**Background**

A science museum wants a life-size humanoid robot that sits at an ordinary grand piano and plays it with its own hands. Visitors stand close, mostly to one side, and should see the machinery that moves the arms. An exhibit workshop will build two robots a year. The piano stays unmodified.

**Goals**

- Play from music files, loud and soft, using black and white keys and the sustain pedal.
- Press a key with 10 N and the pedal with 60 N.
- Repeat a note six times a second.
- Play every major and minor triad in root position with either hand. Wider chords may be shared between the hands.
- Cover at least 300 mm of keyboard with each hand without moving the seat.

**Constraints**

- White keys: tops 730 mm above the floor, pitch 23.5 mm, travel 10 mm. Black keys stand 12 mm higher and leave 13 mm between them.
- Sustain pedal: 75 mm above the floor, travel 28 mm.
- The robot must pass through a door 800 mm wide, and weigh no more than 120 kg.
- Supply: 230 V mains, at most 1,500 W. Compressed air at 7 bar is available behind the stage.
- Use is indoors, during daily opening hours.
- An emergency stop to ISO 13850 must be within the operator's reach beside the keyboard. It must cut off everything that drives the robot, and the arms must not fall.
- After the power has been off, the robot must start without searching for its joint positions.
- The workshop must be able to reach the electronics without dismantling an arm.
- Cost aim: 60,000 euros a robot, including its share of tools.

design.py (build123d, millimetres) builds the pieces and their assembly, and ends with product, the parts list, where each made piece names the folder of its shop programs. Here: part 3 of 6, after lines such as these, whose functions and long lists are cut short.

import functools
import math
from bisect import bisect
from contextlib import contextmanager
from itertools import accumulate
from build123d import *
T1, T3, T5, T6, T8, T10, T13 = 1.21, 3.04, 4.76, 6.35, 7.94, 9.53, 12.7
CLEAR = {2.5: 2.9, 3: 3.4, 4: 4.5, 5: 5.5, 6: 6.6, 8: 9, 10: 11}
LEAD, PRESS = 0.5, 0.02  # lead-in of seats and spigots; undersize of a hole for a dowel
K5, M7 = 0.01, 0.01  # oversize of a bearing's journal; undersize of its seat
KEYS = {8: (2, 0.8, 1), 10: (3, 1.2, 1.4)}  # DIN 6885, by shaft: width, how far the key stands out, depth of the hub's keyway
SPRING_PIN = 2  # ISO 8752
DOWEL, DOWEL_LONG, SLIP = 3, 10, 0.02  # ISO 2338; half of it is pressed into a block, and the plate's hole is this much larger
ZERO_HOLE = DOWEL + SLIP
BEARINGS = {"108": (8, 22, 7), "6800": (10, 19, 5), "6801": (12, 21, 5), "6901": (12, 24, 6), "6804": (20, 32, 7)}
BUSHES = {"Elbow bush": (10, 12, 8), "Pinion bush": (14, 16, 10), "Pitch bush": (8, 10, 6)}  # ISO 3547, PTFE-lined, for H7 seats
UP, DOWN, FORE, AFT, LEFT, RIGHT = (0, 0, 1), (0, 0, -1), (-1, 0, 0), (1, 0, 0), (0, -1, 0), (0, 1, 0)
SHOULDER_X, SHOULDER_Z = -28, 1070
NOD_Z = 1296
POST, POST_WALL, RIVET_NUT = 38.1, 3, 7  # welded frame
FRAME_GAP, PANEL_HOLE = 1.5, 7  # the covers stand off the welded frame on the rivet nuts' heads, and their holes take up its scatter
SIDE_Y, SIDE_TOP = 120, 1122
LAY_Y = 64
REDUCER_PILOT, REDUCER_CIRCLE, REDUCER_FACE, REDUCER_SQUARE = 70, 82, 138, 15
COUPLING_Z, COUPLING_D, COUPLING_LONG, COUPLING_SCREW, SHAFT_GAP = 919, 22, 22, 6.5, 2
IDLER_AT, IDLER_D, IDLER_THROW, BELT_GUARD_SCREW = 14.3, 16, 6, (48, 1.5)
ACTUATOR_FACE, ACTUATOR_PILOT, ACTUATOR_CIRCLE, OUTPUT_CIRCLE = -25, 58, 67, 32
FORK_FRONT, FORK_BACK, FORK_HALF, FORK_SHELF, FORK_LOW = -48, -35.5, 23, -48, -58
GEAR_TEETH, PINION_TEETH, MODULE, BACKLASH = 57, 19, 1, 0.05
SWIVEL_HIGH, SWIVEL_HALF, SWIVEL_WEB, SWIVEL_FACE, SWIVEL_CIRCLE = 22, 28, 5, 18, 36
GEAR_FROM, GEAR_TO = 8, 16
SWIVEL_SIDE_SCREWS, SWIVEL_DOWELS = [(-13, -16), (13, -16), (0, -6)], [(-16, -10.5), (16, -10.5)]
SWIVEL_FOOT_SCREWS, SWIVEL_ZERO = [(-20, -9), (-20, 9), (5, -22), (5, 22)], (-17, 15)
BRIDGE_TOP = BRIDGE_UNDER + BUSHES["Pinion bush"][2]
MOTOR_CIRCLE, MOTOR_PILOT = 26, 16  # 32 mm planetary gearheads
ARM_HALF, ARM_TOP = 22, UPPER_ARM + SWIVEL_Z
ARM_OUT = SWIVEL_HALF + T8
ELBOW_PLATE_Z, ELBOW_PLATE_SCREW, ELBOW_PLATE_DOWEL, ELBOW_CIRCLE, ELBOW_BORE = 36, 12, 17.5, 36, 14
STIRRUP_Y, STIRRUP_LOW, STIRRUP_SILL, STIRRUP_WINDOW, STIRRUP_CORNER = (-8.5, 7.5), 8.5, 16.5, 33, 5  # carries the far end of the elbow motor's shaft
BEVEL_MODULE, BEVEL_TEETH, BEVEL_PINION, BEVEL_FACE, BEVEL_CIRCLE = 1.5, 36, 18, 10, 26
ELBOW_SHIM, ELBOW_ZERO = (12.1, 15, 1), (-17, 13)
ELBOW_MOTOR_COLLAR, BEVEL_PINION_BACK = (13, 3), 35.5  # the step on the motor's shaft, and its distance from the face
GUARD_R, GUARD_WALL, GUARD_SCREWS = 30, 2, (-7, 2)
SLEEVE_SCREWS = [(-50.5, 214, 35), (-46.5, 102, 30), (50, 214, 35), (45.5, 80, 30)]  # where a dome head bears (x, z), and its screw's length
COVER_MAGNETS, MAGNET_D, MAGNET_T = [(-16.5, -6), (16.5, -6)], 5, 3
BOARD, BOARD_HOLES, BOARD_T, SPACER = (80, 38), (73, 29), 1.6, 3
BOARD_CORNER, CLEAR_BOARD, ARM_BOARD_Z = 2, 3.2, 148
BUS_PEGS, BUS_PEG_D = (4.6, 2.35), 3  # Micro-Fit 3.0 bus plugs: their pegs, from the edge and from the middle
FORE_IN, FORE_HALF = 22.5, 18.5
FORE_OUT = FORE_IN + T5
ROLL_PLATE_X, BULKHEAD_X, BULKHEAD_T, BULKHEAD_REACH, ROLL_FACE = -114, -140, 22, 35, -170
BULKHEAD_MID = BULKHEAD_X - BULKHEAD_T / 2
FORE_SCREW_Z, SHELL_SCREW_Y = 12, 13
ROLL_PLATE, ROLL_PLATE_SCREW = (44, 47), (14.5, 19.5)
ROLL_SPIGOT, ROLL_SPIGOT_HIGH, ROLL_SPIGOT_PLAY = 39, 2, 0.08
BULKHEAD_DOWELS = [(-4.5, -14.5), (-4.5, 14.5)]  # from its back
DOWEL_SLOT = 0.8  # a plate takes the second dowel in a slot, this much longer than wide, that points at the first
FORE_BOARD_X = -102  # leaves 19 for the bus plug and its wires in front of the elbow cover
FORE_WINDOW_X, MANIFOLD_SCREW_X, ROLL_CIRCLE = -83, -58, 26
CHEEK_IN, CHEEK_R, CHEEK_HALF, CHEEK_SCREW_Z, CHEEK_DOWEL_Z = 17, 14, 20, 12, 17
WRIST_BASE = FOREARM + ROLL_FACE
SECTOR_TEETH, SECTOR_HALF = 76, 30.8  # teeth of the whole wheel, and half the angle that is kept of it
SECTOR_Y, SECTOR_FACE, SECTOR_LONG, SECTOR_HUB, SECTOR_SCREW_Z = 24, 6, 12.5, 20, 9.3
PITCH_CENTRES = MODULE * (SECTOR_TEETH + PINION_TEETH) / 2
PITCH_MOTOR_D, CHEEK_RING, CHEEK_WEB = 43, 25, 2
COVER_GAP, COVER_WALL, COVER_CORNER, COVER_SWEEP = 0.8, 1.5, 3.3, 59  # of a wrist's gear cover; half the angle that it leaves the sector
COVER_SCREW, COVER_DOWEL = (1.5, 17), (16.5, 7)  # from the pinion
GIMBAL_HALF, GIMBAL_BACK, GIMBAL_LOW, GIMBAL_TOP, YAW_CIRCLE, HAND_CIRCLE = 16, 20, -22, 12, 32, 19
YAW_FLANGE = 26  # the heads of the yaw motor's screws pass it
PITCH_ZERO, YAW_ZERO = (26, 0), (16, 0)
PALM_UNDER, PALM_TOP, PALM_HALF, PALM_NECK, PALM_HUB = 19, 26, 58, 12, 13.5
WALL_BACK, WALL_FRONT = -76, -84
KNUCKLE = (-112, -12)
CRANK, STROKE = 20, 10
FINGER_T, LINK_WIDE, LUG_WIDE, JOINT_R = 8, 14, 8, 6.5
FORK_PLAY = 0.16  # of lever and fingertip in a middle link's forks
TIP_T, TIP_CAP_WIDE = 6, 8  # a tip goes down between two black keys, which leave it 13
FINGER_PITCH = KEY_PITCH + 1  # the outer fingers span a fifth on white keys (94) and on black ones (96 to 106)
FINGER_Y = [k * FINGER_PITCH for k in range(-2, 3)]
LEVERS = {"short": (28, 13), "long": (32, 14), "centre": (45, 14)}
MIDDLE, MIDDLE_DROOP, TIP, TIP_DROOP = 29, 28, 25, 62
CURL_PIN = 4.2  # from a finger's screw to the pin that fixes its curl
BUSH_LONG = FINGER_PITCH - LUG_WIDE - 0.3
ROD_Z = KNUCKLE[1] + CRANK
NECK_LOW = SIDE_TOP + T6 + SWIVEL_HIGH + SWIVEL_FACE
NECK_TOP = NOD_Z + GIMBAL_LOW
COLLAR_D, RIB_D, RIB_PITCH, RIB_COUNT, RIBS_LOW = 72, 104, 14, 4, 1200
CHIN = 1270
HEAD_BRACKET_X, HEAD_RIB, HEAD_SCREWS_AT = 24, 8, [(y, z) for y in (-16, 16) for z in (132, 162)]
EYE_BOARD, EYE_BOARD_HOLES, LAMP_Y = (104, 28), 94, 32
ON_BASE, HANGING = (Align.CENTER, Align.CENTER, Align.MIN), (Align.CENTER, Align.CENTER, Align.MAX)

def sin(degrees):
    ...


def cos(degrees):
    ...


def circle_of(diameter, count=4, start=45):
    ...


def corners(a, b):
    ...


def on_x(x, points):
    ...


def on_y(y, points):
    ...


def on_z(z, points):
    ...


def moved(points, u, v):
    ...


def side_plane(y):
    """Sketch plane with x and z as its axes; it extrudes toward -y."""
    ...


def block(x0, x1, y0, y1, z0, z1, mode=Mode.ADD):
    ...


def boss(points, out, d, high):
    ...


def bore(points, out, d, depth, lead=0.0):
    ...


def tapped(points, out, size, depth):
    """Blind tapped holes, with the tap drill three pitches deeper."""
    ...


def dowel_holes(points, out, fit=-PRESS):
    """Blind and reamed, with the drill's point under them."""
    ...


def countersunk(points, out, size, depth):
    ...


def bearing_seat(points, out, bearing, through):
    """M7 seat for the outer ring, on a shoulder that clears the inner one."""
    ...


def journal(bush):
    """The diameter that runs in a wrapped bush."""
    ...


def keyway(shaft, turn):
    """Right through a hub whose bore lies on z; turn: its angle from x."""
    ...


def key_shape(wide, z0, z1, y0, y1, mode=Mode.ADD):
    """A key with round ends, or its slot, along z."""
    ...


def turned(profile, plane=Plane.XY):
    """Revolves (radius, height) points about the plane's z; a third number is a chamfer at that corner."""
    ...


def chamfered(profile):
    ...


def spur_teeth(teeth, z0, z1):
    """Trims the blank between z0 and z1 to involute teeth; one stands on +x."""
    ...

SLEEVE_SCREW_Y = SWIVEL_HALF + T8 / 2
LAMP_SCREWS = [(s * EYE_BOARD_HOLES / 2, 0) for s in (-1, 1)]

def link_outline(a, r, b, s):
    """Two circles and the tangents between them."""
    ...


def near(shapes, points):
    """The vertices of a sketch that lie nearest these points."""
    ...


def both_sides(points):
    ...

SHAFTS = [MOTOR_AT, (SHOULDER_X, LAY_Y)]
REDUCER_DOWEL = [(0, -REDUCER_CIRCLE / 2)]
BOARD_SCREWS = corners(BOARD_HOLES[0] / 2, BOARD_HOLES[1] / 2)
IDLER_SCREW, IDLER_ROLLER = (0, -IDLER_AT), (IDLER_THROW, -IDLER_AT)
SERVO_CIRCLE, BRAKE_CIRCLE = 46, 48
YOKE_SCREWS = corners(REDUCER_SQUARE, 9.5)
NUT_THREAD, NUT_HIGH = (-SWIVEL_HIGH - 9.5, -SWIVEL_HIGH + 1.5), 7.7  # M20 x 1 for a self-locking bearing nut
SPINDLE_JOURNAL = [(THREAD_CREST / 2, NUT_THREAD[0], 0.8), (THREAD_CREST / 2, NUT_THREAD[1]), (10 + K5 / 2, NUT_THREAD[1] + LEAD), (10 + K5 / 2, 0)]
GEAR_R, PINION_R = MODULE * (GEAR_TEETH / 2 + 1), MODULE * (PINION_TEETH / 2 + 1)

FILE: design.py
GEAR_SPINDLE_PROFILE = [(6, NUT_THREAD[0], 0.3), *SPINDLE_JOURNAL, (11.75, 0), (11.75, GEAR_FROM, 1), (GEAR_R, GEAR_FROM), (GEAR_R, GEAR_TO),
                        (23, GEAR_TO, 1), (23, SWIVEL_FACE), (9.98, SWIVEL_FACE), (9.98, SWIVEL_FACE + 3, LEAD), (6, SWIVEL_FACE + 3, 0.3)]
JOURNAL_R = journal("Pinion bush") / 2
PINION_PROFILE = [(4, 1), (8, 1, LEAD), (8, GEAR_FROM), (PINION_R, GEAR_FROM), (PINION_R, GEAR_TO), (JOURNAL_R, GEAR_TO), (JOURNAL_R, BRIDGE_TOP, LEAD), (4, BRIDGE_TOP)]
PINION_SCREW_Z = 4.5


def make_gear_spindle():
    with BuildPart() as spindle:
        turned(GEAR_SPINDLE_PROFILE)
        spur_teeth(GEAR_TEETH, GEAR_FROM, GEAR_TO)
        bore(on_z(SWIVEL_FACE, circle_of(SWIVEL_CIRCLE, start=0)), UP, 5, SWIVEL_FACE - GEAR_FROM)
        dowel_holes(on_z(GEAR_FROM, [SWIVEL_ZERO]), DOWN, SLIP)
    return spindle.part


def make_pinion():
    with BuildPart() as pinion:
        turned(PINION_PROFILE)
        spur_teeth(PINION_TEETH, GEAR_FROM, GEAR_TO)
        keyway(8, 90)
        bore([(8, 0, PINION_SCREW_Z)], AFT, 4, 8)
    return pinion.part


# ---------------------------------------------------------------- upper arm and elbow
ARM_SWIVEL_SCREWS = moved(SWIVEL_SIDE_SCREWS, 0, ARM_TOP)
ARM_MOTOR_SCREWS = [(s * ELBOW_PLATE_SCREW, ELBOW_PLATE_Z + T10 / 2) for s in (-1, 1)]
ARM_MOTOR_DOWELS = [(s * ELBOW_PLATE_DOWEL, ELBOW_PLATE_Z + T10 / 2) for s in (-1, 1)]


def make_arm_plate():
    with BuildPart() as plate:
        with BuildSketch(side_plane(ARM_OUT)):
            Circle(ARM_HALF)
            Rectangle(2 * ARM_HALF, ARM_TOP, align=(Align.CENTER, Align.MIN))
            with Locations((0, ARM_BOARD_Z)):
                RectangleRounded(26, 56, 10, mode=Mode.SUBTRACT)
            with Locations((0, 73)):
                RectangleRounded(17, 42, 8, mode=Mode.SUBTRACT)
        extrude(amount=T8, dir=LEFT)
        bearing_seat([(0, ARM_OUT, 0)], RIGHT, "6901", T8)
        bore(on_y(ARM_OUT, ARM_SWIVEL_SCREWS + ARM_MOTOR_SCREWS), RIGHT, CLEAR[4], T8)
        bore(on_y(ARM_OUT, moved(SWIVEL_DOWELS, 0, ARM_TOP) + ARM_MOTOR_DOWELS), RIGHT, DOWEL + SLIP, T8)
        bore(on_y(ARM_OUT, [(v, ARM_BOARD_Z + u) for u, v in BOARD_SCREWS]), RIGHT, 3, T8)
        bore(on_y(ARM_OUT, COVER_MAGNETS), RIGHT, MAGNET_D + 0.1, T8)
        bore(on_y(ARM_OUT, [ELBOW_ZERO]), RIGHT, ZERO_HOLE, T8)
        for s in (-1, 1):
            tapped([(s * ARM_HALF, SLEEVE_SCREW_Y, z) for z in sorted({z for _, z, _ in SLEEVE_SCREWS})], (s, 0, 0), 4, 9)
    return plate.part


def make_elbow_motor_plate():
    """Its stirrup reaches round the bevel pinion to a bush, so that the pinion runs between two bearings."""
    low, sill = STIRRUP_LOW - ELBOW_PLATE_Z, STIRRUP_SILL - ELBOW_PLATE_Z
    with BuildPart() as plate:
        with BuildSketch():
            RectangleRounded(2 * ARM_HALF, 2 * SWIVEL_HALF, 2)
        extrude(amount=T10)
        block(-ARM_HALF, ARM_HALF, *STIRRUP_Y, low, 0)
        with BuildSketch(Plane.XZ):
            RectangleRounded(STIRRUP_WINDOW, -sill, STIRRUP_CORNER, align=(Align.CENTER, Align.MAX))
        extrude(amount=SWIVEL_HALF, both=True, mode=Mode.SUBTRACT)
        bore([(0, 0, T10)], UP, 24, T10 + 1)
        bore([(0, 0, low)], DOWN, BUSHES["Elbow bush"][1], sill - low)
        bore(on_z(T10, circle_of(ELBOW_CIRCLE)), UP, CLEAR[3], T10)
        for s in (-1, 1):
            tapped([(x, s * SWIVEL_HALF, T10 / 2) for x, _ in ARM_MOTOR_SCREWS], (0, s, 0), 4, 8)
            dowel_holes([(x, s * SWIVEL_HALF, T10 / 2) for x, _ in ARM_MOTOR_DOWELS], (0, s, 0))
        tapped([(-ARM_HALF, y, T10 / 2) for y in GUARD_SCREWS], FORE, 3, 5)
    return plate.part


PINION_SPACER_LONG = ELBOW_PLATE_Z + T10 - ELBOW_MOTOR_COLLAR[1] - BEVEL_PINION_BACK
PINION_SPACER_PROFILE = [(5.05, 0), (9, 0, 0.3), (9, PINION_SPACER_LONG, 0.3), (5.05, PINION_SPACER_LONG)]


def make_pinion_spacer():
    """Backs the bevel pinion against the step on its motor's shaft; it is faced to the pair's mounting distance."""
    with BuildPart() as spacer:
        turned(PINION_SPACER_PROFILE)
        keyway(10, -90)
    return spacer.part


GUARD_SEATS = [(-GUARD_R - GUARD_WALL, y, ELBOW_PLATE_Z + T10 / 2) for y in GUARD_SCREWS]


def make_elbow_guard():
    """Goes up round the bevel gears, between the forearm's plates."""
    top = ELBOW_PLATE_Z + T10
    with BuildPart() as guard:
        with BuildSketch(Plane.XZ):
            for r, mode in ((GUARD_R + GUARD_WALL, Mode.ADD), (GUARD_R, Mode.SUBTRACT)):
                SlotCenterPoint((0, top), (0, 0), 2 * r, mode=mode)
            Rectangle(100, 2 * top, mode=Mode.INTERSECT)
        extrude(amount=FORE_IN - 1, both=True)
        for x in (-ARM_HALF, ARM_HALF + 0.3):
            block(x, math.copysign(GUARD_R + 1, x), GUARD_SCREWS[0] - 4, GUARD_SCREWS[1] + 4, ELBOW_PLATE_Z, top)
        bore(GUARD_SEATS, FORE, CLEAR[3], GUARD_R + GUARD_WALL - ARM_HALF)
    return guard.part


ELBOW_SEAT, ELBOW_R = ARM_OUT - BEARINGS["6901"][2] - ELBOW_SHIM[2], ELBOW_BORE / 2 - 0.015
ELBOW_END = ARM_OUT - 0.3  # short of the inner ring's face, which the end washer clamps
ELBOW_SHAFT_PROFILE = [(0, -ELBOW_END), (6 + K5 / 2, -ELBOW_END, LEAD), (6 + K5 / 2, -ELBOW_SEAT), (ELBOW_R, -ELBOW_SEAT, 0.3), (ELBOW_R, FORE_OUT), (8.4, FORE_OUT),
                       (8.4, ELBOW_SEAT), (6 + K5 / 2, ELBOW_SEAT), (6 + K5 / 2, ELBOW_END, LEAD), (0, ELBOW_END)]


def make_elbow_shaft():
    """Slides through the forearm on the bench. Its collar takes the bevel gear's thrust. The shim on each shoulder is peeled to the measured
    plates: the right one sets the gears' backlash, and the left one fills what remains, so that the end screws put no load on the balls."""
    with BuildPart() as shaft:
        turned(ELBOW_SHAFT_PROFILE)
        for s in (-1, 1):
            tapped([(0, 0, s * ELBOW_END)], (0, 0, s), 5, 11)
    return shaft.part


# ---------------------------------------------------------------- forearm and wrist
BEVEL_SCREWS = circle_of(BEVEL_CIRCLE, 3, 60)
ROLL_PLATE_SCREWS = corners(*ROLL_PLATE_SCREW)
BULKHEAD_SCREWS = [(BULKHEAD_MID, s * FORE_SCREW_Z) for s in (-1, 1)]
BULKHEAD_FRONT = BULKHEAD_X - BULKHEAD_T
FORE_DOWEL_AT, FORE_SLOT_AT = moved(BULKHEAD_DOWELS, BULKHEAD_X, 0)
HOSE_Z = -28.5


def make_forearm_plate():
    with BuildPart() as plate:
        with BuildSketch(side_plane(FORE_OUT)):
            Circle(FORE_HALF)
            Rectangle(-BULKHEAD_FRONT, 2 * FORE_HALF, align=(Align.MAX, Align.CENTER))
            with Locations((FORE_WINDOW_X, 0)):
                SlotOverall(52, 18, mode=Mode.SUBTRACT)
            with Locations(FORE_SLOT_AT):
                SlotCenterToCenter(DOWEL_SLOT, DOWEL + SLIP, rotation=90, mode=Mode.SUBTRACT)
        extrude(amount=T5, dir=LEFT)
        bore([(0, FORE_OUT, 0)], RIGHT, ELBOW_BORE, T5, 0.3)
        bore(on_y(FORE_OUT, [FORE_DOWEL_AT]), RIGHT, DOWEL + SLIP, T5)
        countersunk(on_y(FORE_OUT, BEVEL_SCREWS), RIGHT, 4, T5)
        bore(on_y(FORE_OUT, [ELBOW_ZERO]), RIGHT, ZERO_HOLE, T5)
        bore(on_y(FORE_OUT, BULKHEAD_SCREWS), RIGHT, CLEAR[4], T5)
        bore(on_y(FORE_OUT, moved(BOARD_SCREWS, FORE_BOARD_X, 0)), RIGHT, 3, T5)
        for s in (-1, 1):
            tapped([(MANIFOLD_SCREW_X, FORE_IN + T5 / 2, s * FORE_HALF)], (0, 0, s), 2.5, 6.5)
    return plate.part


def make_roll_motor_plate():
    """A bell over the lock nut, bored in line with the motor's seat. It sits on the bulkhead's spigot, whose play lets the motor
    settle on the spindle's bore before the four screws are tightened."""
    long, tail = ROLL_PLATE_X - BULKHEAD_X, BULKHEAD_FRONT - ROLL_TAIL - ROLL_SET_SCREW - ROLL_PLATE_X
    with BuildPart() as plate:
        with BuildSketch(Plane.YZ):
            RectangleRounded(*ROLL_PLATE, 4)
        extrude(amount=long, dir=FORE)
        bore([(-long, 0, 0)], FORE, ROLL_SPIGOT, long - T6, 0.3)
        bore([(0, 0, 0)], AFT, MOTOR_PILOT, T6)
        bore(on_x(0, circle_of(MOTOR_CIRCLE)), AFT, CLEAR[3], T6)
        bore(on_x(0, ROLL_PLATE_SCREWS), AFT, CLEAR[3], long)
        bore([(tail, 0, ROLL_PLATE[1] / 2)], UP, ZERO_HOLE, ROLL_PLATE[1] / 2)
        bore([(tail, 0, -ROLL_PLATE[1] / 2)], DOWN, 7, ROLL_PLATE[1] / 2)  # lets the spindle's set screw in
    return plate.part


def make_bulkhead():
    """Holds the roll bearings and the forearm's shell; x = 0 is its back."""
    with BuildPart() as bulkhead:
        with BuildSketch(Plane.YZ):
            quarter = [(FORE_IN, 24), (19, BULKHEAD_REACH)]
            Polygon(*quarter, *((-y, z) for y, z in quarter[::-1]), *((-y, -z) for y, z in quarter), *((y, -z) for y, z in quarter[::-1]), align=None)
            with Locations((0, HOSE_Z), (0, -HOSE_Z)):
                SlotOverall(18, 7, mode=Mode.SUBTRACT)
        extrude(amount=BULKHEAD_T, dir=FORE)
        boss([(0, 0, 0)], AFT, ROLL_SPIGOT - ROLL_SPIGOT_PLAY, ROLL_SPIGOT_HIGH)
        _, outside, wide = BEARINGS["6804"]
        bore([(ROLL_SPIGOT_HIGH, 0, 0)], AFT, outside - M7, wide + ROLL_SPIGOT_HIGH, ROLL_SPIGOT_HIGH)  # its lead-in clears the lock nut
        bearing_seat([(-BULKHEAD_T, 0, 0)], FORE, "6804", BULKHEAD_T)
        tapped(on_x(0, ROLL_PLATE_SCREWS), AFT, 3, 10)
        for s in (-1, 1):
            tapped([(-BULKHEAD_T / 2, s * FORE_IN, z) for _, z in BULKHEAD_SCREWS], (0, s, 0), 4, 8)
            dowel_holes(on_y(s * FORE_IN, BULKHEAD_DOWELS), (0, s, 0))
            tapped([(-BULKHEAD_T / 2, y, s * BULKHEAD_REACH) for y in (-SHELL_SCREW_Y, SHELL_SCREW_Y)], (0, 0, s), 4, 8)
    return bulkhead.part


ROLL_FLANGE, ROLL_TAIL, ROLL_SLOT, ROLL_SET_SCREW = BULKHEAD_FRONT - ROLL_FACE, -40, 8.2, 4.5
ROLL_SPINDLE_PROFILE = [(0, ROLL_TAIL), (8.5, ROLL_TAIL, LEAD), (8.5, NUT_THREAD[0]), *SPINDLE_JOURNAL, (11.75, 0), (11.75, 1.5), (17, 1.5, LEAD),
                        (17, ROLL_FLANGE, LEAD), (5.98, ROLL_FLANGE), (5.98, ROLL_FLANGE + 3, LEAD), (0, ROLL_FLANGE + 3)]


def make_roll_spindle():
    with BuildPart() as spindle:
        turned(ROLL_SPINDLE_PROFILE)
        bore([(0, 0, ROLL_TAIL)], DOWN, 8, 16)
        key_shape(KEYS[8][0], ROLL_TAIL - 2, ROLL_TAIL + ROLL_SLOT, 0, 9, Mode.SUBTRACT)  # takes the motor's key
        bore([(-8.5, 0, ROLL_TAIL + ROLL_SET_SCREW)], FORE, 4, 8.5)
        bore([(8.5, 0, ROLL_TAIL + ROLL_SET_SCREW)], AFT, ZERO_HOLE, 8.5)
        bore(on_z(ROLL_FLANGE, circle_of(ROLL_CIRCLE, start=0)), UP, 4, ROLL_FLANGE)
    return spindle.part


CHEEK_OUT = CHEEK_IN + T6
CHEEK_SCREWS = [(WRIST_BASE - T8 / 2, s * CHEEK_SCREW_Z) for s in (-1, 1)]
CHEEK_DOWELS = [(WRIST_BASE - T8 / 2, s * CHEEK_DOWEL_Z) for s in (-1, 1)]


def make_fork_base():
    """Back of the fork in which a wrist pitches, or the head nods."""
    with BuildPart() as base:
        with BuildSketch(Plane.YZ.offset(WRIST_BASE)):
            RectangleRounded(2 * CHEEK_IN, 2 * CHEEK_HALF, 1)
        extrude(amount=T8, dir=FORE)
        bore([(WRIST_BASE, 0, 0)], AFT, 12, T8)
        bore(on_x(WRIST_BASE, circle_of(ROLL_CIRCLE, start=0)), AFT, CLEAR[4], T8)
        for s in (-1, 1):
            tapped(on_y(s * CHEEK_IN, CHEEK_SCREWS), (0, s, 0), 4, 8)
            dowel_holes(on_y(s * CHEEK_IN, CHEEK_DOWELS), (0, s, 0))
    return base.part


SECTOR_R, CHEEK_WIDE = MODULE * (SECTOR_TEETH / 2 + 1), CHEEK_HALF + 1
COVER_SCREWS, COVER_DOWELS = (moved(both_sides([at]), PITCH_CENTRES, 0) for at in (COVER_SCREW, COVER_DOWEL))


def wedge_of(r, half):
    """A slice of a disc, about x."""
    ends = both_sides(circle_of(2 * r, 1, half))
    with BuildLine() as outline:
        ThreePointArc(ends[0], (r, 0), ends[1])
        Polyline(ends[1], (0, 0), ends[0])
    return Face(outline.wire())


def sector_sweep(wall=0.0):
    with BuildSketch() as sweep_:
        add(wedge_of(SECTOR_R + COVER_GAP, COVER_SWEEP))
        fillet(sweep_.vertices().group_by(Axis.X)[-1], COVER_CORNER)
        if wall:
            offset(amount=wall)
    return sweep_.sketch


def cover_outline():
    """Round sector and pinion; gear cover and motor cheek share it."""
    with BuildSketch() as outline:
        add(sector_sweep(COVER_WALL))
        Circle(CHEEK_R)
        with Locations((PITCH_CENTRES, 0)):
            RectangleRounded(2 * CHEEK_WIDE, 2 * CHEEK_WIDE, 6)
        fillet(near(outline, both_sides([*circle_of(2 * CHEEK_R, 1, COVER_SWEEP), (SECTOR_R, CHEEK_WIDE)])), COVER_CORNER)
    return outline.sketch


def cheek(driven):
    with BuildPart() as plate:
        with BuildSketch(side_plane(CHEEK_OUT)) as outline:
            Circle(CHEEK_R)
            half = [(0, CHEEK_R), (28, CHEEK_R), (40, CHEEK_WIDE), (WRIST_BASE - 12, CHEEK_WIDE), (WRIST_BASE, CHEEK_HALF - 1)]
            Polygon(*half[::-1], *((x, -z) for x, z in half), align=None)
            if driven:
                fillet(near(outline, both_sides(half[1:2])), 5)
            else:
                with Locations((PITCH_CENTRES, 0)):
                    Circle(CHEEK_RING)
                fillet(near(outline, both_sides([half[1], (61, CHEEK_WIDE)])), 5)
        extrude(amount=T6, dir=LEFT)
        if driven:  # a web closes the gear cover's back, and lets palm and yaw motor swing past
            with BuildSketch(side_plane(CHEEK_OUT)):
                add(cover_outline())
            extrude(amount=CHEEK_WEB, dir=LEFT)
        bearing_seat([(0, CHEEK_IN, 0)], LEFT, "6800", T6)
        bore(on_y(CHEEK_OUT, CHEEK_SCREWS), RIGHT, CLEAR[4], T6)
        bore(on_y(CHEEK_OUT, CHEEK_DOWELS), RIGHT, DOWEL + SLIP, T6)
        bore([(PITCH_CENTRES, CHEEK_IN, 0)], LEFT, MOTOR_PILOT if driven else PITCH_MOTOR_D + 1, T6, 0.3)
        if driven:
            countersunk(on_y(CHEEK_OUT, moved(circle_of(MOTOR_CIRCLE), PITCH_CENTRES, 0)), RIGHT, 3, T6)
            bore(on_y(CHEEK_OUT, COVER_SCREWS), RIGHT, 3, T6)
            bore(on_y(CHEEK_OUT, COVER_DOWELS), RIGHT, DOWEL - PRESS, T6)
            bore(on_y(CHEEK_OUT, [PITCH_ZERO]), RIGHT, ZERO_HOLE, T6)
    return plate.part


def make_motor_cheek():
    return cheek(True)


def make_idle_cheek():
    return cheek(False)


COVER_CEILING, COVER_BUSH_Y = SECTOR_Y + SECTOR_FACE + COVER_GAP, SECTOR_Y + SECTOR_LONG + LEAD
COVER_TOP, COVER_END = COVER_CEILING + COVER_WALL, COVER_BUSH_Y + BUSHES["Pitch bush"][2]


def make_gear_cover():
    """Shuts a wrist's sector and pinion in against the motor cheek, and holds the bush for the far end of the motor's shaft."""
    pinion = [(PITCH_CENTRES, CHEEK_OUT, 0)]
    with BuildPart() as cover:
        with BuildSketch(side_plane(CHEEK_OUT)):
            add(cover_outline())
        extrude(amount=COVER_TOP - CHEEK_OUT, dir=RIGHT)
        boss(pinion, RIGHT, 26, COVER_BUSH_Y - COVER_WALL - CHEEK_OUT)
        boss(pinion, RIGHT, 21, COVER_BUSH_Y + COVER_WALL - CHEEK_OUT)
        boss(pinion, RIGHT, 14, COVER_END - CHEEK_OUT)
        with BuildSketch(side_plane(CHEEK_OUT)) as room:
            add(sector_sweep())
            Circle(SECTOR_HUB / 2 + COVER_WALL)
            fillet(near(room, both_sides(circle_of(SECTOR_HUB, 1, COVER_SWEEP))), COVER_CORNER)
            with Locations((PITCH_CENTRES, 0)):
                Circle(PINION_R + COVER_GAP)
        extrude(amount=COVER_CEILING - CHEEK_OUT, dir=RIGHT, mode=Mode.SUBTRACT)
        bore(pinion, LEFT, 17, COVER_BUSH_Y - CHEEK_OUT)
        bore([(PITCH_CENTRES, COVER_END, 0)], RIGHT, BUSHES["Pitch bush"][1], COVER_END - COVER_BUSH_Y, 0.3)
        for points, d in (([(0, 0)], SECTOR_HUB + 1), (COVER_SCREWS, CLEAR[3]), (COVER_DOWELS, DOWEL + SLIP), ([PITCH_ZERO], ZERO_HOLE)):
            bore(on_y(COVER_TOP, points), RIGHT, d, COVER_TOP - CHEEK_OUT)
    return cover.part


SECTOR_KEYWAYS = {"neck": 0, "wrist": -90}
PITCH_PINION_PROFILE = [(4, 0), (PINION_R, 0), (PINION_R, SECTOR_FACE), (8, SECTOR_FACE), (8, SECTOR_LONG, LEAD), (4, SECTOR_LONG)]

def sector_blank():
    with BuildPart() as blank:
        with BuildSketch() as outline:
            add(wedge_of(SECTOR_R, SECTOR_HALF))
            Circle(SECTOR_HUB / 2)
            fillet(near(outline, both_sides(circle_of(SECTOR_HUB, 1, SECTOR_HALF))), 5)
        extrude(amount=SECTOR_FACE, dir=UP)
        Cylinder(SECTOR_HUB / 2, SECTOR_LONG, align=ON_BASE)
        bore([(0, 0, 0)], DOWN, 10, SECTOR_LONG, LEAD)
        bore(on_z(SECTOR_FACE, [PITCH_ZERO]), UP, ZERO_HOLE, SECTOR_FACE)
        bore([(0, SECTOR_HUB / 2, SECTOR_SCREW_Z)], RIGHT, 4, SECTOR_HUB / 2)
    return blank.part


def make_pitch_sector():
    """Keyed on a gimbal's trunnion; the neck takes one keyway and a wrist the other."""
    with BuildPart() as sector:
        add(sector_blank())
        for turn in SECTOR_KEYWAYS.values():
            keyway(10, turn)
        spur_teeth(SECTOR_TEETH, 0, SECTOR_FACE)
    return sector.part


def make_pitch_pinion():
    """In a wrist its teeth lie midway between the gearhead's bearing and the gear cover's bush."""
    with BuildPart() as pinion:
        turned(PITCH_PINION_PROFILE)
        spur_teeth(PINION_TEETH, 0, SECTOR_FACE)
        keyway(8, 0)
        bore([(0, 8, SECTOR_SCREW_Z)], RIGHT, 4, 8)
    return pinion.part


YAW_PIN_Z, TRUNNION_KEY, TRUNNION_KEYSEAT = -4, 12, 12.2
TRUNNION_KEY_Y, TRUNNION_END = SECTOR_Y + SECTOR_LONG / 2, SECTOR_Y + SECTOR_LONG + 1.5


def make_gimbal():
    with BuildPart() as gimbal:
        block(-GIMBAL_HALF, GIMBAL_BACK, -GIMBAL_HALF, GIMBAL_HALF, GIMBAL_LOW, GIMBAL_TOP)
        for s, end in ((-1, CHEEK_OUT - 0.5), (1, TRUNNION_END)):
            boss([(0, 0, 0)], (0, s, 0), 12.5, CHEEK_IN)
            boss([(0, 0, 0)], (0, s, 0), 10 + K5, end)
        wide, proud, _ = KEYS[10]
        with BuildSketch(Plane.XY.offset(5 + proud - wide)) as keyseat:
            with Locations((0, TRUNNION_KEY_Y)):
                SlotOverall(TRUNNION_KEYSEAT, wide, rotation=90)
        extrude(keyseat.sketch, wide, mode=Mode.SUBTRACT)
        bearing_seat([(0, 0, GIMBAL_TOP)], UP, "6801", GIMBAL_TOP - GIMBAL_LOW)
        bore([(0, 0, GIMBAL_LOW)], DOWN, 22, 2.5, LEAD)
        bore([(0, 0, GIMBAL_LOW)], DOWN, BEARINGS["6801"][1] - M7, 8)
        bore(on_z(GIMBAL_TOP, circle_of(YAW_CIRCLE)), UP, CLEAR[3], GIMBAL_TOP - GIMBAL_LOW)
        bore(on_z(GIMBAL_TOP, circle_of(YAW_CIRCLE)), UP, 6, 9)
        bore([(-GIMBAL_HALF, 0, YAW_PIN_Z)], FORE, 4.5, GIMBAL_HALF + GIMBAL_BACK)  # lets a punch at the yaw shaft's pin
        dowel_holes(on_z(GIMBAL_TOP, [YAW_ZERO]), UP, SLIP)
    return gimbal.part


YAW_SHAFT_PROFILE = [(0, GIMBAL_LOW + 3), (6 + K5 / 2, GIMBAL_LOW + 3, LEAD), (6 + K5 / 2, GIMBAL_TOP), (7.25, GIMBAL_TOP), (7.25, GIMBAL_TOP + 1), (YAW_FLANGE / 2, GIMBAL_TOP + 1, LEAD),
                     (YAW_FLANGE / 2, PALM_UNDER, LEAD), (4.98, PALM_UNDER), (4.98, PALM_UNDER + 3, LEAD), (0, PALM_UNDER + 3)]


def make_yaw_shaft():
    with BuildPart() as shaft:
        turned(YAW_SHAFT_PROFILE)
        bore([(0, 0, GIMBAL_LOW + 3)], DOWN, 6, 24)
        bore([(-7, 0, YAW_PIN_Z)], FORE, SPRING_PIN, 14)
        bore(on_z(PALM_UNDER, circle_of(HAND_CIRCLE)), UP, 4, PALM_UNDER - GIMBAL_TOP - 1)
    return shaft.part


# ---------------------------------------------------------------- hand
LUG_Y = [y + FINGER_PITCH / 2 for y in FINGER_Y[:-1]]
KNUCKLE_HALF = FINGER_Y[-1] + BUSH_LONG / 2 + 0.15


def make_hand_frame():
    x, z = KNUCKLE
    with BuildPart() as frame:
        with BuildSketch(Plane.XY.offset(PALM_UNDER)) as palm:
            add(link_outline((0, 0), PALM_HUB, YAW_ZERO, 4))
            half = [(0, PALM_NECK), (-40, PALM_NECK), (WALL_BACK + 4, PALM_HALF), (WALL_FRONT, PALM_HALF)]
            Polygon(*half, *((u, -v) for u, v in half[::-1]), align=None)
            with Locations(*((WALL_FRONT, y) for y in LUG_Y)):
                Rectangle(WALL_FRONT - x + 7, LUG_WIDE, align=(Align.MAX, Align.CENTER))
            fillet(near(palm, both_sides([(-40, PALM_NECK)])), 20)
            fillet(near(palm, both_sides([(-6, PALM_NECK)])), 8)
            fillet(near(palm, [(WALL_FRONT, y + s * LUG_WIDE / 2) for y in LUG_Y for s in (-1, 1)]), 6.5)
            with Locations((-60, -15), (-60, 15)):
                Circle(9, mode=Mode.SUBTRACT)
        extrude(amount=PALM_TOP - PALM_UNDER, dir=UP)
        block(WALL_FRONT, WALL_BACK, -PALM_HALF, PALM_HALF, ROD_Z - 8, PALM_UNDER)
        for y in LUG_Y:
            block(x - 7, x + 7, y - LUG_WIDE / 2, y + LUG_WIDE / 2, z - 7, PALM_UNDER)
        bore([(0, 0, PALM_TOP)], UP, 10, PALM_TOP - PALM_UNDER)
        bore(on_z(PALM_TOP, circle_of(HAND_CIRCLE)), UP, CLEAR[4], PALM_TOP - PALM_UNDER)
        bore(on_z(PALM_TOP, [YAW_ZERO]), UP, ZERO_HOLE, PALM_TOP - PALM_UNDER)
        bore([(WALL_FRONT, y, ROD_Z) for y in FINGER_Y], FORE, 8, WALL_BACK - WALL_FRONT)
        bore([(x, PALM_HALF, z)], RIGHT, 6, 2 * PALM_HALF)
        bore([(x, y, z - 7) for y in LUG_Y[::3]], DOWN, 3, 7)
    return frame.part


KNUCKLE_R = 2.965  # runs free in a bush whose bore has closed by 0.02 in its lever
KNUCKLE_SHAFT_PROFILE = [(0, -KNUCKLE_HALF), (KNUCKLE_R, -KNUCKLE_HALF, 0.3), (KNUCKLE_R, KNUCKLE_HALF, 0.3), (0, KNUCKLE_HALF)]
BUSH_PROFILE = [(3, -BUSH_LONG / 2), (4.52, -BUSH_LONG / 2, 0.3), (4.52, BUSH_LONG / 2, 0.3), (3, BUSH_LONG / 2)]


def make_knuckle_shaft():
    with BuildPart() as shaft:
        turned(KNUCKLE_SHAFT_PROFILE)
        for s in (-1, 1):
            tapped([(0, 0, s * KNUCKLE_HALF)], (0, 0, s), 3, 7)
    return shaft.part


def make_finger_bush():
    with BuildPart() as bush:
        turned(BUSH_PROFILE)
    return bush.part


CRANK_PIN = (STROKE / 2, CRANK)


def lever(reach, rise):
    """First joint of a finger, with the crank that its cylinder pushes."""
    joint = (-reach, rise)
    with BuildPart() as finger:
        with BuildSketch(Plane.XZ) as outline:
            add(link_outline((0, 0), 9, joint, JOINT_R))
            add(link_outline((0, 0), 6.5, CRANK_PIN, 5))
            fillet(near(outline, [(-4.5, 10), (6.5, 6)]), 4)
        extrude(amount=FINGER_T / 2, both=True)
        bore(on_y(FINGER_T / 2, [CRANK_PIN]), RIGHT, 3 - PRESS, FINGER_T)
        bore([(0, FINGER_T / 2, 0)], RIGHT, 9, FINGER_T)
        bore(on_y(FINGER_T / 2, [joint]), RIGHT, 3.2, FINGER_T)
        bore(on_y(FINGER_T / 2, moved([joint], -CURL_PIN * cos(MIDDLE_DROOP), -CURL_PIN * sin(MIDDLE_DROOP))), RIGHT, SPRING_PIN, FINGER_T)
    return finger.part


def make_long_lever():
    return lever(*LEVERS["long"])


def make_short_lever():
    return lever(*LEVERS["short"])


def make_centre_lever():
    return lever(*LEVERS["centre"])


def fork_slot(x, way, wide, corner=3.3):
    """A milled slot in the end of a link, from x outward."""
    with BuildSketch() as slot:
        with Locations((x + way * 15, 0)):
            RectangleRounded(30, wide, corner)
    extrude(slot.sketch, 10, both=True, mode=Mode.SUBTRACT)


CURL_PINS = [(-CURL_PIN, 0), (CURL_PIN - MIDDLE, 0)]


def make_middle_link():
    """Forks lever and fingertip; a screw clamps each fork, and a pin beside it takes the key's blow."""
    with BuildPart() as link:
        with BuildSketch(Plane.XZ):
            add(link_outline((0, 0), JOINT_R, (-MIDDLE, 0), JOINT_R))
        extrude(amount=LINK_WIDE / 2, both=True)
        fork_slot(-10.5, 1, FINGER_T + FORK_PLAY)
        fork_slot(10.5 - MIDDLE, -1, TIP_T + FORK_PLAY, 2.9)
        bore([(x, -LINK_WIDE / 2, 0) for x in (0, -MIDDLE)], LEFT, 3.2, LINK_WIDE / 2)
        bore([(x, LINK_WIDE / 2, 0) for x in (0, -MIDDLE)], RIGHT, 3, LINK_WIDE / 2)
        bore(on_y(LINK_WIDE / 2, CURL_PINS), RIGHT, SPRING_PIN, LINK_WIDE)
    return link.part


TIP_R = 3


def make_fingertip():
    with BuildPart() as tip:
        with BuildSketch(Plane.XZ) as outline:
            add(link_outline((0, 0), JOINT_R, (-TIP + 9, 0), TIP_R))
            add(link_outline((0, 0), TIP_R, (-TIP, 0), TIP_R))
        extrude(amount=TIP_T / 2, both=True)
        bore([(0, TIP_T / 2, 0)], RIGHT, 3.2, TIP_T)
        bore([(CURL_PIN * cos(TIP_DROOP - MIDDLE_DROOP), TIP_T / 2, -CURL_PIN * sin(TIP_DROOP - MIDDLE_DROOP))], RIGHT, SPRING_PIN, TIP_T)
    return tip.part


CLEVIS_BACK, CLEVIS_GAP, CLEVIS_SLOT, CLEVIS_RISE = 19, 11, 3.1, 0.7


def make_clevis():
    """The crank's hardened pin rides in a hardened, greased slot that is square to the rod, so that a held key puts no side load on the cylinder.
    The slot is open below: the clevis goes on its rod first, and the finger is lifted into it."""
    with BuildPart() as clevis:
        with BuildSketch(Plane.XZ):
            Circle(4)
            Rectangle(CLEVIS_BACK, 8, align=(Align.MIN, Align.CENTER))
            SlotCenterPoint((0, -4), (0, CLEVIS_RISE), CLEVIS_SLOT, mode=Mode.SUBTRACT)
        extrude(amount=LINK_WIDE / 2, both=True)
        fork_slot(CLEVIS_GAP, -1, FINGER_T + 0.3)
        bore([(CLEVIS_BACK, 0, 0)], AFT, 4, CLEVIS_BACK - CLEVIS_GAP + 1)
    return clevis.part


# ---------------------------------------------------------------- neck
NECK_LONG, COLLAR_LONG, NECK_FOOT = NECK_TOP - NECK_LOW, 29, 8
NECK_POST_PROFILE = [(10, 0), (24, 0, LEAD), (24, NECK_FOOT), (12.5, NECK_FOOT), (12.5, NECK_LONG - COLLAR_LONG), (COLLAR_D / 2 - 0.05, NECK_LONG - COLLAR_LONG, 1),
                     (COLLAR_D / 2 - 0.05, NECK_LONG, 2), (10, NECK_LONG)]


def make_neck_post():
    with BuildPart() as post:
        turned(NECK_POST_PROFILE)
        bore(on_z(0, circle_of(SWIVEL_CIRCLE, start=0)), DOWN, CLEAR[5], NECK_FOOT)
        bore(on_z(NECK_LONG, circle_of(SWIVEL_CIRCLE, start=0)), UP, 9.5, COLLAR_LONG)
        tapped(on_z(NECK_LONG, circle_of(YAW_CIRCLE)), UP, 3, 8)
    return post.part


RIBS_HIGH, RIB_R = RIB_COUNT * RIB_PITCH, 5.4
RIB_SCREW_Z = RIBS_HIGH - RIB_PITCH / 2
RIB_END, RIB_SCREWS = RIB_PITCH / 2 - RIB_R, [(cos(a), sin(a), 0) for a in (45, 135)]
RIB_BORE = [(COLLAR_D / 2, RIBS_HIGH - RIB_END), (COLLAR_D / 2, RIBS_HIGH - 14), (42, RIBS_HIGH - 14), (42, RIB_END)]


def make_neck_ribs():
    crest, valley = RIB_D / 2 - RIB_R, RIB_END
    with BuildPart() as ribs:
        with BuildSketch(Plane.XZ):
            with BuildLine():
                for k in range(RIB_COUNT):
                    z = RIB_PITCH * (k + 0.5)
                    ThreePointArc((crest, z - RIB_R), (crest + RIB_R, z), (crest, z + RIB_R))
                    if k:
                        ThreePointArc((crest, z - RIB_R), (crest - valley, z - RIB_R - valley), (crest, z - RIB_PITCH + RIB_R))
                Polyline((crest, RIBS_HIGH - valley), *RIB_BORE, (crest, valley))
            make_face()
        revolve(axis=Axis.Z)
        with Locations(*(Plane((0, 0, RIB_SCREW_Z), DOWN, way).offset(30) for way in RIB_SCREWS)):  # set screws on the far side
            Cylinder(2.5, 30, align=ON_BASE, mode=Mode.SUBTRACT)
    return ribs.part


HEAD_BRACKET_Z, HEAD_BRACKET_TOP, HEAD_BRACKET_HALF, HEAD_BRACKET_BEND = NOD_Z - CHIN + WRIST_BASE, 172, 23, 7.5


def make_head_bracket():
    """Bent strip from the nod fork to the rib inside the head"""
    with BuildPart() as bracket:
        with BuildSketch(Plane.XZ) as section:
            inside = (HEAD_BRACKET_X - T5, HEAD_BRACKET_Z + T5)
            Polygon((-20, HEAD_BRACKET_Z), (HEAD_BRACKET_X, HEAD_BRACKET_Z), (HEAD_BRACKET_X, HEAD_BRACKET_TOP), (inside[0], HEAD_BRACKET_TOP), inside, (-20, inside[1]), align=None)
            fillet(near(section, [(HEAD_BRACKET_X, HEAD_BRACKET_Z)]), HEAD_BRACKET_BEND + T5)
            fillet(near(section, [inside]), HEAD_BRACKET_BEND)
        extrude(amount=HEAD_BRACKET_HALF, both=True)
        bore(on_z(HEAD_BRACKET_Z, [(0, s * ROLL_CIRCLE / 2) for s in (-1, 1)] + [(-ROLL_CIRCLE / 2, 0)]), DOWN, 4, T5)
        bore(on_x(HEAD_BRACKET_X, HEAD_SCREWS_AT), AFT, 4, T5)
    return bracket.part


# ---------------------------------------------------------------- circuit boards
def board(size, holes, bus_ends=()):
    with BuildPart() as laminate:
        with BuildSketch():
            RectangleRounded(*size, BOARD_CORNER)
        extrude(amount=BOARD_T)
        bore(on_z(BOARD_T, holes), UP, CLEAR_BOARD, BOARD_T)
        for end in bus_ends:
            bore([(end * (size[0] / 2 - BUS_PEGS[0]), s * BUS_PEGS[1], BOARD_T) for s in (-1, 1)], UP, BUS_PEG_D, BOARD_T)
    return laminate.part


def make_driver_board():
    return board(BOARD, BOARD_SCREWS, (-1, 1))


def make_elbow_board():
    return board(BOARD, BOARD_SCREWS, (-1, 1))


def make_valve_board():
    return board(BOARD, BOARD_SCREWS, (-1,))


def make_lamp_board():
    return board(EYE_BOARD, LAMP_SCREWS)


# ---------------------------------------------------------------- bought parts
STANDARDS = {"Cap screw": "ISO4762", "Button screw": "ISO7380", "Flat screw": "ISO10642", "Set screw": "ISO4026", "Tapping screw": "TAPPING", "Dowel": "ISO2338"}
HEAD_D = {2.5: 4.5, 3: 5.5, 4: 7, 5: 8.5, 6: 10, 8: 13, 10: 16}
KEY = {2.5: 2, 3: 2.5, 4: 3, 5: 4, 6: 5, 8: 6, 10: 8}


def make_fastener(name):
    kind, size = name.rsplit(" ", 1)
    d, long = map(float, size.lstrip("M").split("x"))
    shank, high = [(0, -long), (d / 2, -long, d / 10), (d / 2, 0)], {"Cap screw": d, "Button screw": 0.55 * d, "Tapping screw": 0.83 * d}.get(kind, 0)
    with BuildPart() as screw:
        if kind == "Cap screw":
            turned([*shank, (HEAD_D[d] / 2, 0), (HEAD_D[d] / 2, high, d / 10), (0, high)])
        elif kind == "Flat screw":
            turned([*shank[:2], (d / 2, -0.62 * d), (1.12 * d, 0), (0, 0)])
        elif kind == "Set screw":
            turned([*shank, (0, 0)])
        elif kind == "Dowel":
            turned([(0, 0), (d / 2, 0, d / 10), (d / 2, long, d / 10), (0, long)])
        else:
            with BuildSketch(Plane.XZ):
                with BuildLine():
                    Polyline((0.45 * d, high), (0, high), *chamfered(shank), (0.95 * d, 0), (0.95 * d, 0.2 * high))
                    RadiusArc((0.95 * d, 0.2 * high), (0.45 * d, high), -d)
                make_face()
            revolve(axis=Axis.Z)
        if kind != "Dowel":
            with BuildSketch(Plane.XY.offset(high)):
                RegularPolygon((KEY[d] if kind == "Cap screw" else d / 2) / 2, 6, major_radius=False)
            extrude(amount=-0.45 * d, mode=Mode.SUBTRACT)
    return screw.part


def ring(inside, outside, high):
    with BuildPart() as part:
        Cylinder(outside / 2, high, align=ON_BASE)
        Hole(inside / 2)
    return part.part


def make_inner_ring(bearing):
    inside, outside, wide = BEARINGS[bearing]
    return ring(inside, inside + 0.32 * (outside - inside), wide)


def make_outer_ring(bearing):
    inside, outside, wide = BEARINGS[bearing]
    return ring(inside + 0.32 * (outside - inside) + 0.4, outside, wide)


def make_bush(name):
    """With the bore that it has in its seat."""
    inside, outside, long = BUSHES[name]
    return ring(inside + 0.025, outside + 0.03, long)


def make_rivet_nut():
    """Drawn without the bulge that it gets behind the wall"""
    with BuildPart() as nut:
        turned([(2.5, -FRAME_GAP), (6, -FRAME_GAP), (6, 0), (RIVET_NUT / 2 + 0.04, 0), (RIVET_NUT / 2 + 0.04, 11), (2.5, 11)])
    return nut.part


def make_coupling():
    half = COUPLING_LONG / 2
    with BuildPart() as coupling:
        side = [(4, -half), (COUPLING_D / 2, -half, LEAD), (COUPLING_D / 2, -1), (COUPLING_D / 2 - 2, -1)]
        turned([*side, *((r, -z, *rest) for r, z, *rest in side[::-1])])
        bore([(COUPLING_D / 2, 0, s * COUPLING_SCREW) for s in (-1, 1)], AFT, 4, COUPLING_D / 2)
    return coupling.part


def make_magnet():
    with BuildPart() as magnet:
        Cylinder(MAGNET_D / 2, MAGNET_T, align=ON_BASE)
    return magnet.part


def make_lock_nut():
    with BuildPart() as nut:
        turned([(10, 0), (11.75, 0), (11.75, 0.6), (16, 1.4), (16, 6, 0.4), (13, 6), (13, NUT_HIGH, 0.6), (10, NUT_HIGH)])
        with PolarLocations(16, 4):
            Box(4, 4, 14, mode=Mode.SUBTRACT)
    return nut.part


def make_nut(d, flats, high):
    with BuildPart() as nut:
        with BuildSketch():
            RegularPolygon(flats / 2, 6, major_radius=False)
        extrude(amount=high)
        Hole(d / 2)
    return nut.part


# Outline (radius, distance behind the face); screw circle, size and depth; pilot; shaft diameter and length; grams; catalogue name
MOTORS = {
    "Shoulder": ([(30, 0), (30, 68), (32, 68), (32, 73), (19, 73), (19, 86), (16, 88)], (SERVO_CIRCLE, 4, 9), (30, 3), (8, 49), 720, "brushless servo motor 48 V 100 W 3000 rpm with battery-backed multi-turn absolute encoder"),
    "Turn": ([(16, 0), (16, 44), (15, 44), (15, 95)], (MOTOR_CIRCLE, 3, 6), (MOTOR_PILOT, 1.5), (8, 21), 400, "DC servo motor 24 V 60 W 6000 rpm with low-backlash planetary gearhead 80:1 and battery-backed multi-turn absolute encoder"),
    "Elbow": ([(21, 0), (21, 48), (18, 48), (18, 88), (20, 88), (20, 112)], (ELBOW_CIRCLE, 3, 8), (24, 2), (10, 37), 700, "DC servo motor 24 V 60 W 6000 rpm with low-backlash planetary gearhead 240:1 15 N m, stepped shaft with f7 end, spring brake and battery-backed multi-turn absolute encoder"),
    "Roll": ([(16, 0), (16, 38), (13, 38), (13, 74)], (MOTOR_CIRCLE, 3, 6), (MOTOR_PILOT, 1.5), (8, 21), 270, "DC servo motor 24 V 20 W 5000 rpm with low-backlash planetary gearhead 100:1 and battery-backed multi-turn absolute encoder"),
    "Pitch": ([(16, 0), (16, 36), (PITCH_MOTOR_D / 2, 36), (PITCH_MOTOR_D / 2, 52), (10, 52), (10, 57), (9, 58)], (MOTOR_CIRCLE, 3, 6), (MOTOR_PILOT, 1.5), (8, 25.5), 265,
              "flat brushless motor 24 V 30 W 0.055 N m 5000 rpm with two-stage low-backlash planetary gearhead 56:1 3 N m, shaft with f7 end and battery-backed multi-turn absolute encoder"),
    "Yaw": ([(20, 0), (20, 14), (20.5, 14), (20.5, 43), (23.5, 43), (23.5, 64), (22.5, 65)], (YAW_CIRCLE, 3, 6), (22, 2), (6, 24), 240, "DC servo motor 24 V 20 W 5000 rpm with low-backlash planetary gearhead 100:1, cross-drilled shaft and battery-backed multi-turn absolute encoder")}
MOTOR_KEYS = {"Turn": (6, 16), "Roll": (6, 16), "Elbow": (9, 25), "Pitch": (8.5, 18.5)}  # from the face; each key comes in its shaft
MOTOR_BUSHES = {"Elbow": "Elbow bush", "Pitch": "Pitch bush"}  # in which a shaft's end runs

# Their sockets: where each lies on the case, and the way it faces
MOTOR_SOCKETS = {"Shoulder": [((0, 0, -88), DOWN)], "Turn": [((0, -15, -54), LEFT)], "Elbow": [((0, 0, -112), DOWN), ((-17, 10.5, -102.5), (-17, 10.5, 0))],
                 "Roll": [((13, 0, -53), AFT)], "Pitch": [((0, PITCH_MOTOR_D / 2, -46), RIGHT)], "Yaw": [((-21, 10, -52), (-21, 10, 0))]}


def socket(point, out, wide=8, high=6):
    """The keyed mouth of a socket in a bought unit."""
    with BuildSketch(Plane(point, z_dir=out).offset(1)) as mouth:
        Rectangle(wide, high)
        chamfer(mouth.vertices().group_by(Axis.Y)[-1], 1.5)
    extrude(mouth.sketch, -5, mode=Mode.SUBTRACT)


def make_motor(kind):
    outline, (circle, size, depth), (pilot, proud), (shaft, _), *_ = MOTORS[kind]
    with BuildPart() as case:
        turned([(0, proud), (pilot / 2 - 0.02, proud), (pilot / 2 - 0.02, 0), *((r, -z) for r, z in outline), (0, -outline[-1][1])])
        bore([(0, 0, proud)], UP, (ELBOW_MOTOR_COLLAR[0] if kind == "Elbow" else shaft) + 0.06, 14 + proud)
        bore(on_z(0, circle_of(circle)), UP, size, depth)
        for point, out in MOTOR_SOCKETS[kind]:
            socket(point, out, *((12, 9) if kind == "Shoulder" else ()))
        if kind == "Shoulder":  # the screws of its encoder's cap
            boss(on_z(-outline[-1][1], circle_of(25, 6, 0)), DOWN, 4.5, 1.6)
    return case.part


def make_motor_shaft(kind):
    d, long = MOTORS[kind][3]
    with BuildPart() as shaft:
        end = [(d / 2, long, 0.4)]
        if kind in MOTOR_BUSHES:
            step, r = MOTOR_KEYS[kind][1] + 1, journal(MOTOR_BUSHES[kind]) / 2
            end = [(d / 2, step), (r, step), (r, long, 0.4)]
        turned([(0, -13.9), (d / 2, -13.9), *end, (0, long)])
        if kind == "Elbow":
            boss([(0, 0, -13.9)], UP, ELBOW_MOTOR_COLLAR[0], 13.9 + ELBOW_MOTOR_COLLAR[1])
        if kind in MOTOR_KEYS:
            key_shape(KEYS[d][0] - 0.03, *MOTOR_KEYS[kind], 0, d / 2 + KEYS[d][1])
        elif kind == "Yaw":
            bore([(d, 0, YAW_PIN_Z - GIMBAL_LOW)], AFT, SPRING_PIN, 2 * d)
        else:
            block(d / 2 - 0.5, d, -d, d, T6 - 0.1, long, Mode.SUBTRACT)
    return shaft.part


def make_key():
    with BuildPart() as key:
        key_shape(KEYS[10][0] - 0.02, -TRUNNION_KEY / 2, TRUNNION_KEY / 2, -KEYS[10][0], 0)
    return key.part


BRAKE_LONG = 27


def make_brake():
    with BuildPart() as brake:
        turned([(10.05, 0), (28.5, 0), (28.5, BRAKE_LONG, 1), (9, BRAKE_LONG), (9, 12.1), (10.05, 12.1)])
        bore(on_z(0, circle_of(BRAKE_CIRCLE, 2, 90)), DOWN, CLEAR[4], BRAKE_LONG)
    return brake.part


def make_brake_hub():
    """Rides on the flat of the motor's shaft."""
    with BuildPart() as hub:
        with BuildSketch():
            Circle(10)
            with BuildSketch(mode=Mode.SUBTRACT):
                Circle(4.01)
                with Locations((0, -3.51)):
                    Rectangle(8, 1, align=(Align.CENTER, Align.MAX), mode=Mode.SUBTRACT)
        extrude(amount=12)
    return hub.part


# The shoulder's reducer, about its output axis y, which points at the arm
REDUCER_HEAD, REDUCER_INPUT = 92, SHOULDER_Z - COUPLING_Z - SHAFT_GAP / 2


def make_reducer():
    with BuildPart() as case:
        boss([(0, REDUCER_HEAD, 0)], RIGHT, 93, SIDE_Y - REDUCER_HEAD)
        boss([(0, SIDE_Y, 0)], RIGHT, REDUCER_PILOT - 0.04, 13)
        block(-28, 28, LAY_Y - 28, REDUCER_HEAD, -28, 28)
        boss([(0, LAY_Y, 0)], DOWN, 44, 98)
        bore([(0, SIDE_Y + 13, 0)], RIGHT, 56.1, 33)
        bore([(0, SIDE_Y, 0)], RIGHT, 14.1, SIDE_Y - LAY_Y - 4)
        bore([(0, LAY_Y, -98)], DOWN, 8.06, 104.1)
        bore(on_y(SIDE_Y, circle_of(REDUCER_CIRCLE, 6, 0)), RIGHT, 5, 13)
        bore(on_y(SIDE_Y, REDUCER_DOWEL), RIGHT, DOWEL + SLIP, DOWEL_LONG / 2 + 1)
    return case.part


def make_reducer_flange():
    with BuildPart() as flange:
        boss([(0, SIDE_Y - 19.9, 0)], RIGHT, 56, REDUCER_FACE - SIDE_Y + 19.9)
        boss([(0, LAY_Y + 4.1, 0)], RIGHT, 14, 40)
        boss([(0, REDUCER_FACE, 0)], RIGHT, 15.96, 4)
        bore(on_y(REDUCER_FACE, YOKE_SCREWS), RIGHT, 6, 15)
    return flange.part


def make_reducer_input():
    with BuildPart() as shaft:
        boss([(0, 0, 6)], DOWN, 8, REDUCER_INPUT + 6)
        block(3.5, 5, -5, 5, -REDUCER_INPUT, 16 - REDUCER_INPUT, Mode.SUBTRACT)
    return shaft.part


SPREAD_AXIS = Plane((0, 0, 0), x_dir=RIGHT, z_dir=AFT)


def make_spread_servo():
    with BuildPart() as case:
        face = ACTUATOR_FACE
        turned([(22.05, face - 4.5), (ACTUATOR_PILOT / 2 - 0.02, face - 4.5), (ACTUATOR_PILOT / 2 - 0.02, face), (38, face), (38, 36, 1), (30, 36), (30, 52, 2), (0, 52), (0, face + 12), (22.05, face + 12)], SPREAD_AXIS)
        bore(on_x(face, circle_of(ACTUATOR_CIRCLE, 6, 0)), FORE, 4, 9)
        socket((22, -38, 0), LEFT, 12, 9)
    return case.part


def make_spread_flange():
    with BuildPart() as flange:
        turned([(0, FORK_BACK - 4), (3.98, FORK_BACK - 4, LEAD), (3.98, FORK_BACK), (22, FORK_BACK), (22, ACTUATOR_FACE + 11.9), (0, ACTUATOR_FACE + 11.9)], SPREAD_AXIS)
        bore(on_x(FORK_BACK, circle_of(OUTPUT_CIRCLE)), FORE, 5, 10)
    return flange.part


PULLEY_TEETH = 24  # 3GT
PULLEY_R = PULLEY_TEETH * 3 / (2 * math.pi) - 0.38
BELT_WIDE, BELT_BACK = 9, 1.2  # the belts are drawn without their teeth


def make_pulley():
    with BuildPart() as pulley:
        with BuildSketch():
            Circle(PULLEY_R)
            with PolarLocations(PULLEY_R - 0.3, PULLEY_TEETH):
                Circle(0.9, mode=Mode.SUBTRACT)
        extrude(amount=4.8, both=True)
        for s in (-1, 1):
            boss([(0, 0, s * 4.8)], (0, 0, s), 2 * PULLEY_R + 4, 0.7)
        Hole(4)
        bore([(20, 0, 0)], AFT, 4, 20)
    return pulley.part


IDLER_POST, IDLER_WIDE = 8, 11


def make_idler_post():
    """Its roller's axis is z. Turned about its screw, it takes the roller up to twice its throw into the belt."""
    end = -IDLER_POST - IDLER_WIDE - 1
    with BuildPart() as post:
        with BuildSketch():
            with Locations((0, IDLER_THROW)):
                RegularPolygon(9.5, 6, major_radius=False, rotation=30)
        extrude(amount=-IDLER_POST)
        turned([(0, -IDLER_POST), (4, -IDLER_POST), (4, -IDLER_POST - 0.45), (2.97, -IDLER_POST - 0.45), (2.97, end + 0.45), (4, end + 0.45), (4, end - 0.6), (0, end - 0.6)])
        bore([(0, IDLER_THROW, 0)], UP, 5, IDLER_POST - 0.3)
    return post.part


def make_idler_roller():
    with BuildPart() as roller:
        with Locations((0, 0, -IDLER_POST - 0.5)):
            Cylinder(IDLER_D / 2, IDLER_WIDE, align=HANGING)
        Hole(3)
    return roller.part


def belt_outline(grow):
    """Round both pulleys, and in over the idler's roller."""
    r, dent, roller = PULLEY_R + grow, IDLER_D / 2 + BELT_BACK - grow, Vector(IDLER_ROLLER)
    with BuildLine() as outline:
        backs, touches = [], []
        for s in (-1, 1):
            pulley = Vector(s * math.dist(*SHAFTS) / 2, 0)
            out = (roller - pulley).normalized().rotate(Axis.Z, s * math.degrees(math.acos((r + dent) / (roller - pulley).length)))
            backs.append(pulley + Vector(0, r))
            touches.append(roller - out * dent)
            ThreePointArc(backs[-1], pulley + Vector(s * r, 0), pulley + out * r)
            Line(pulley + out * r, touches[-1])
        Line(*backs)
        ThreePointArc(touches[0], roller + Vector(0, dent), touches[1])
    return Face(outline.wire())
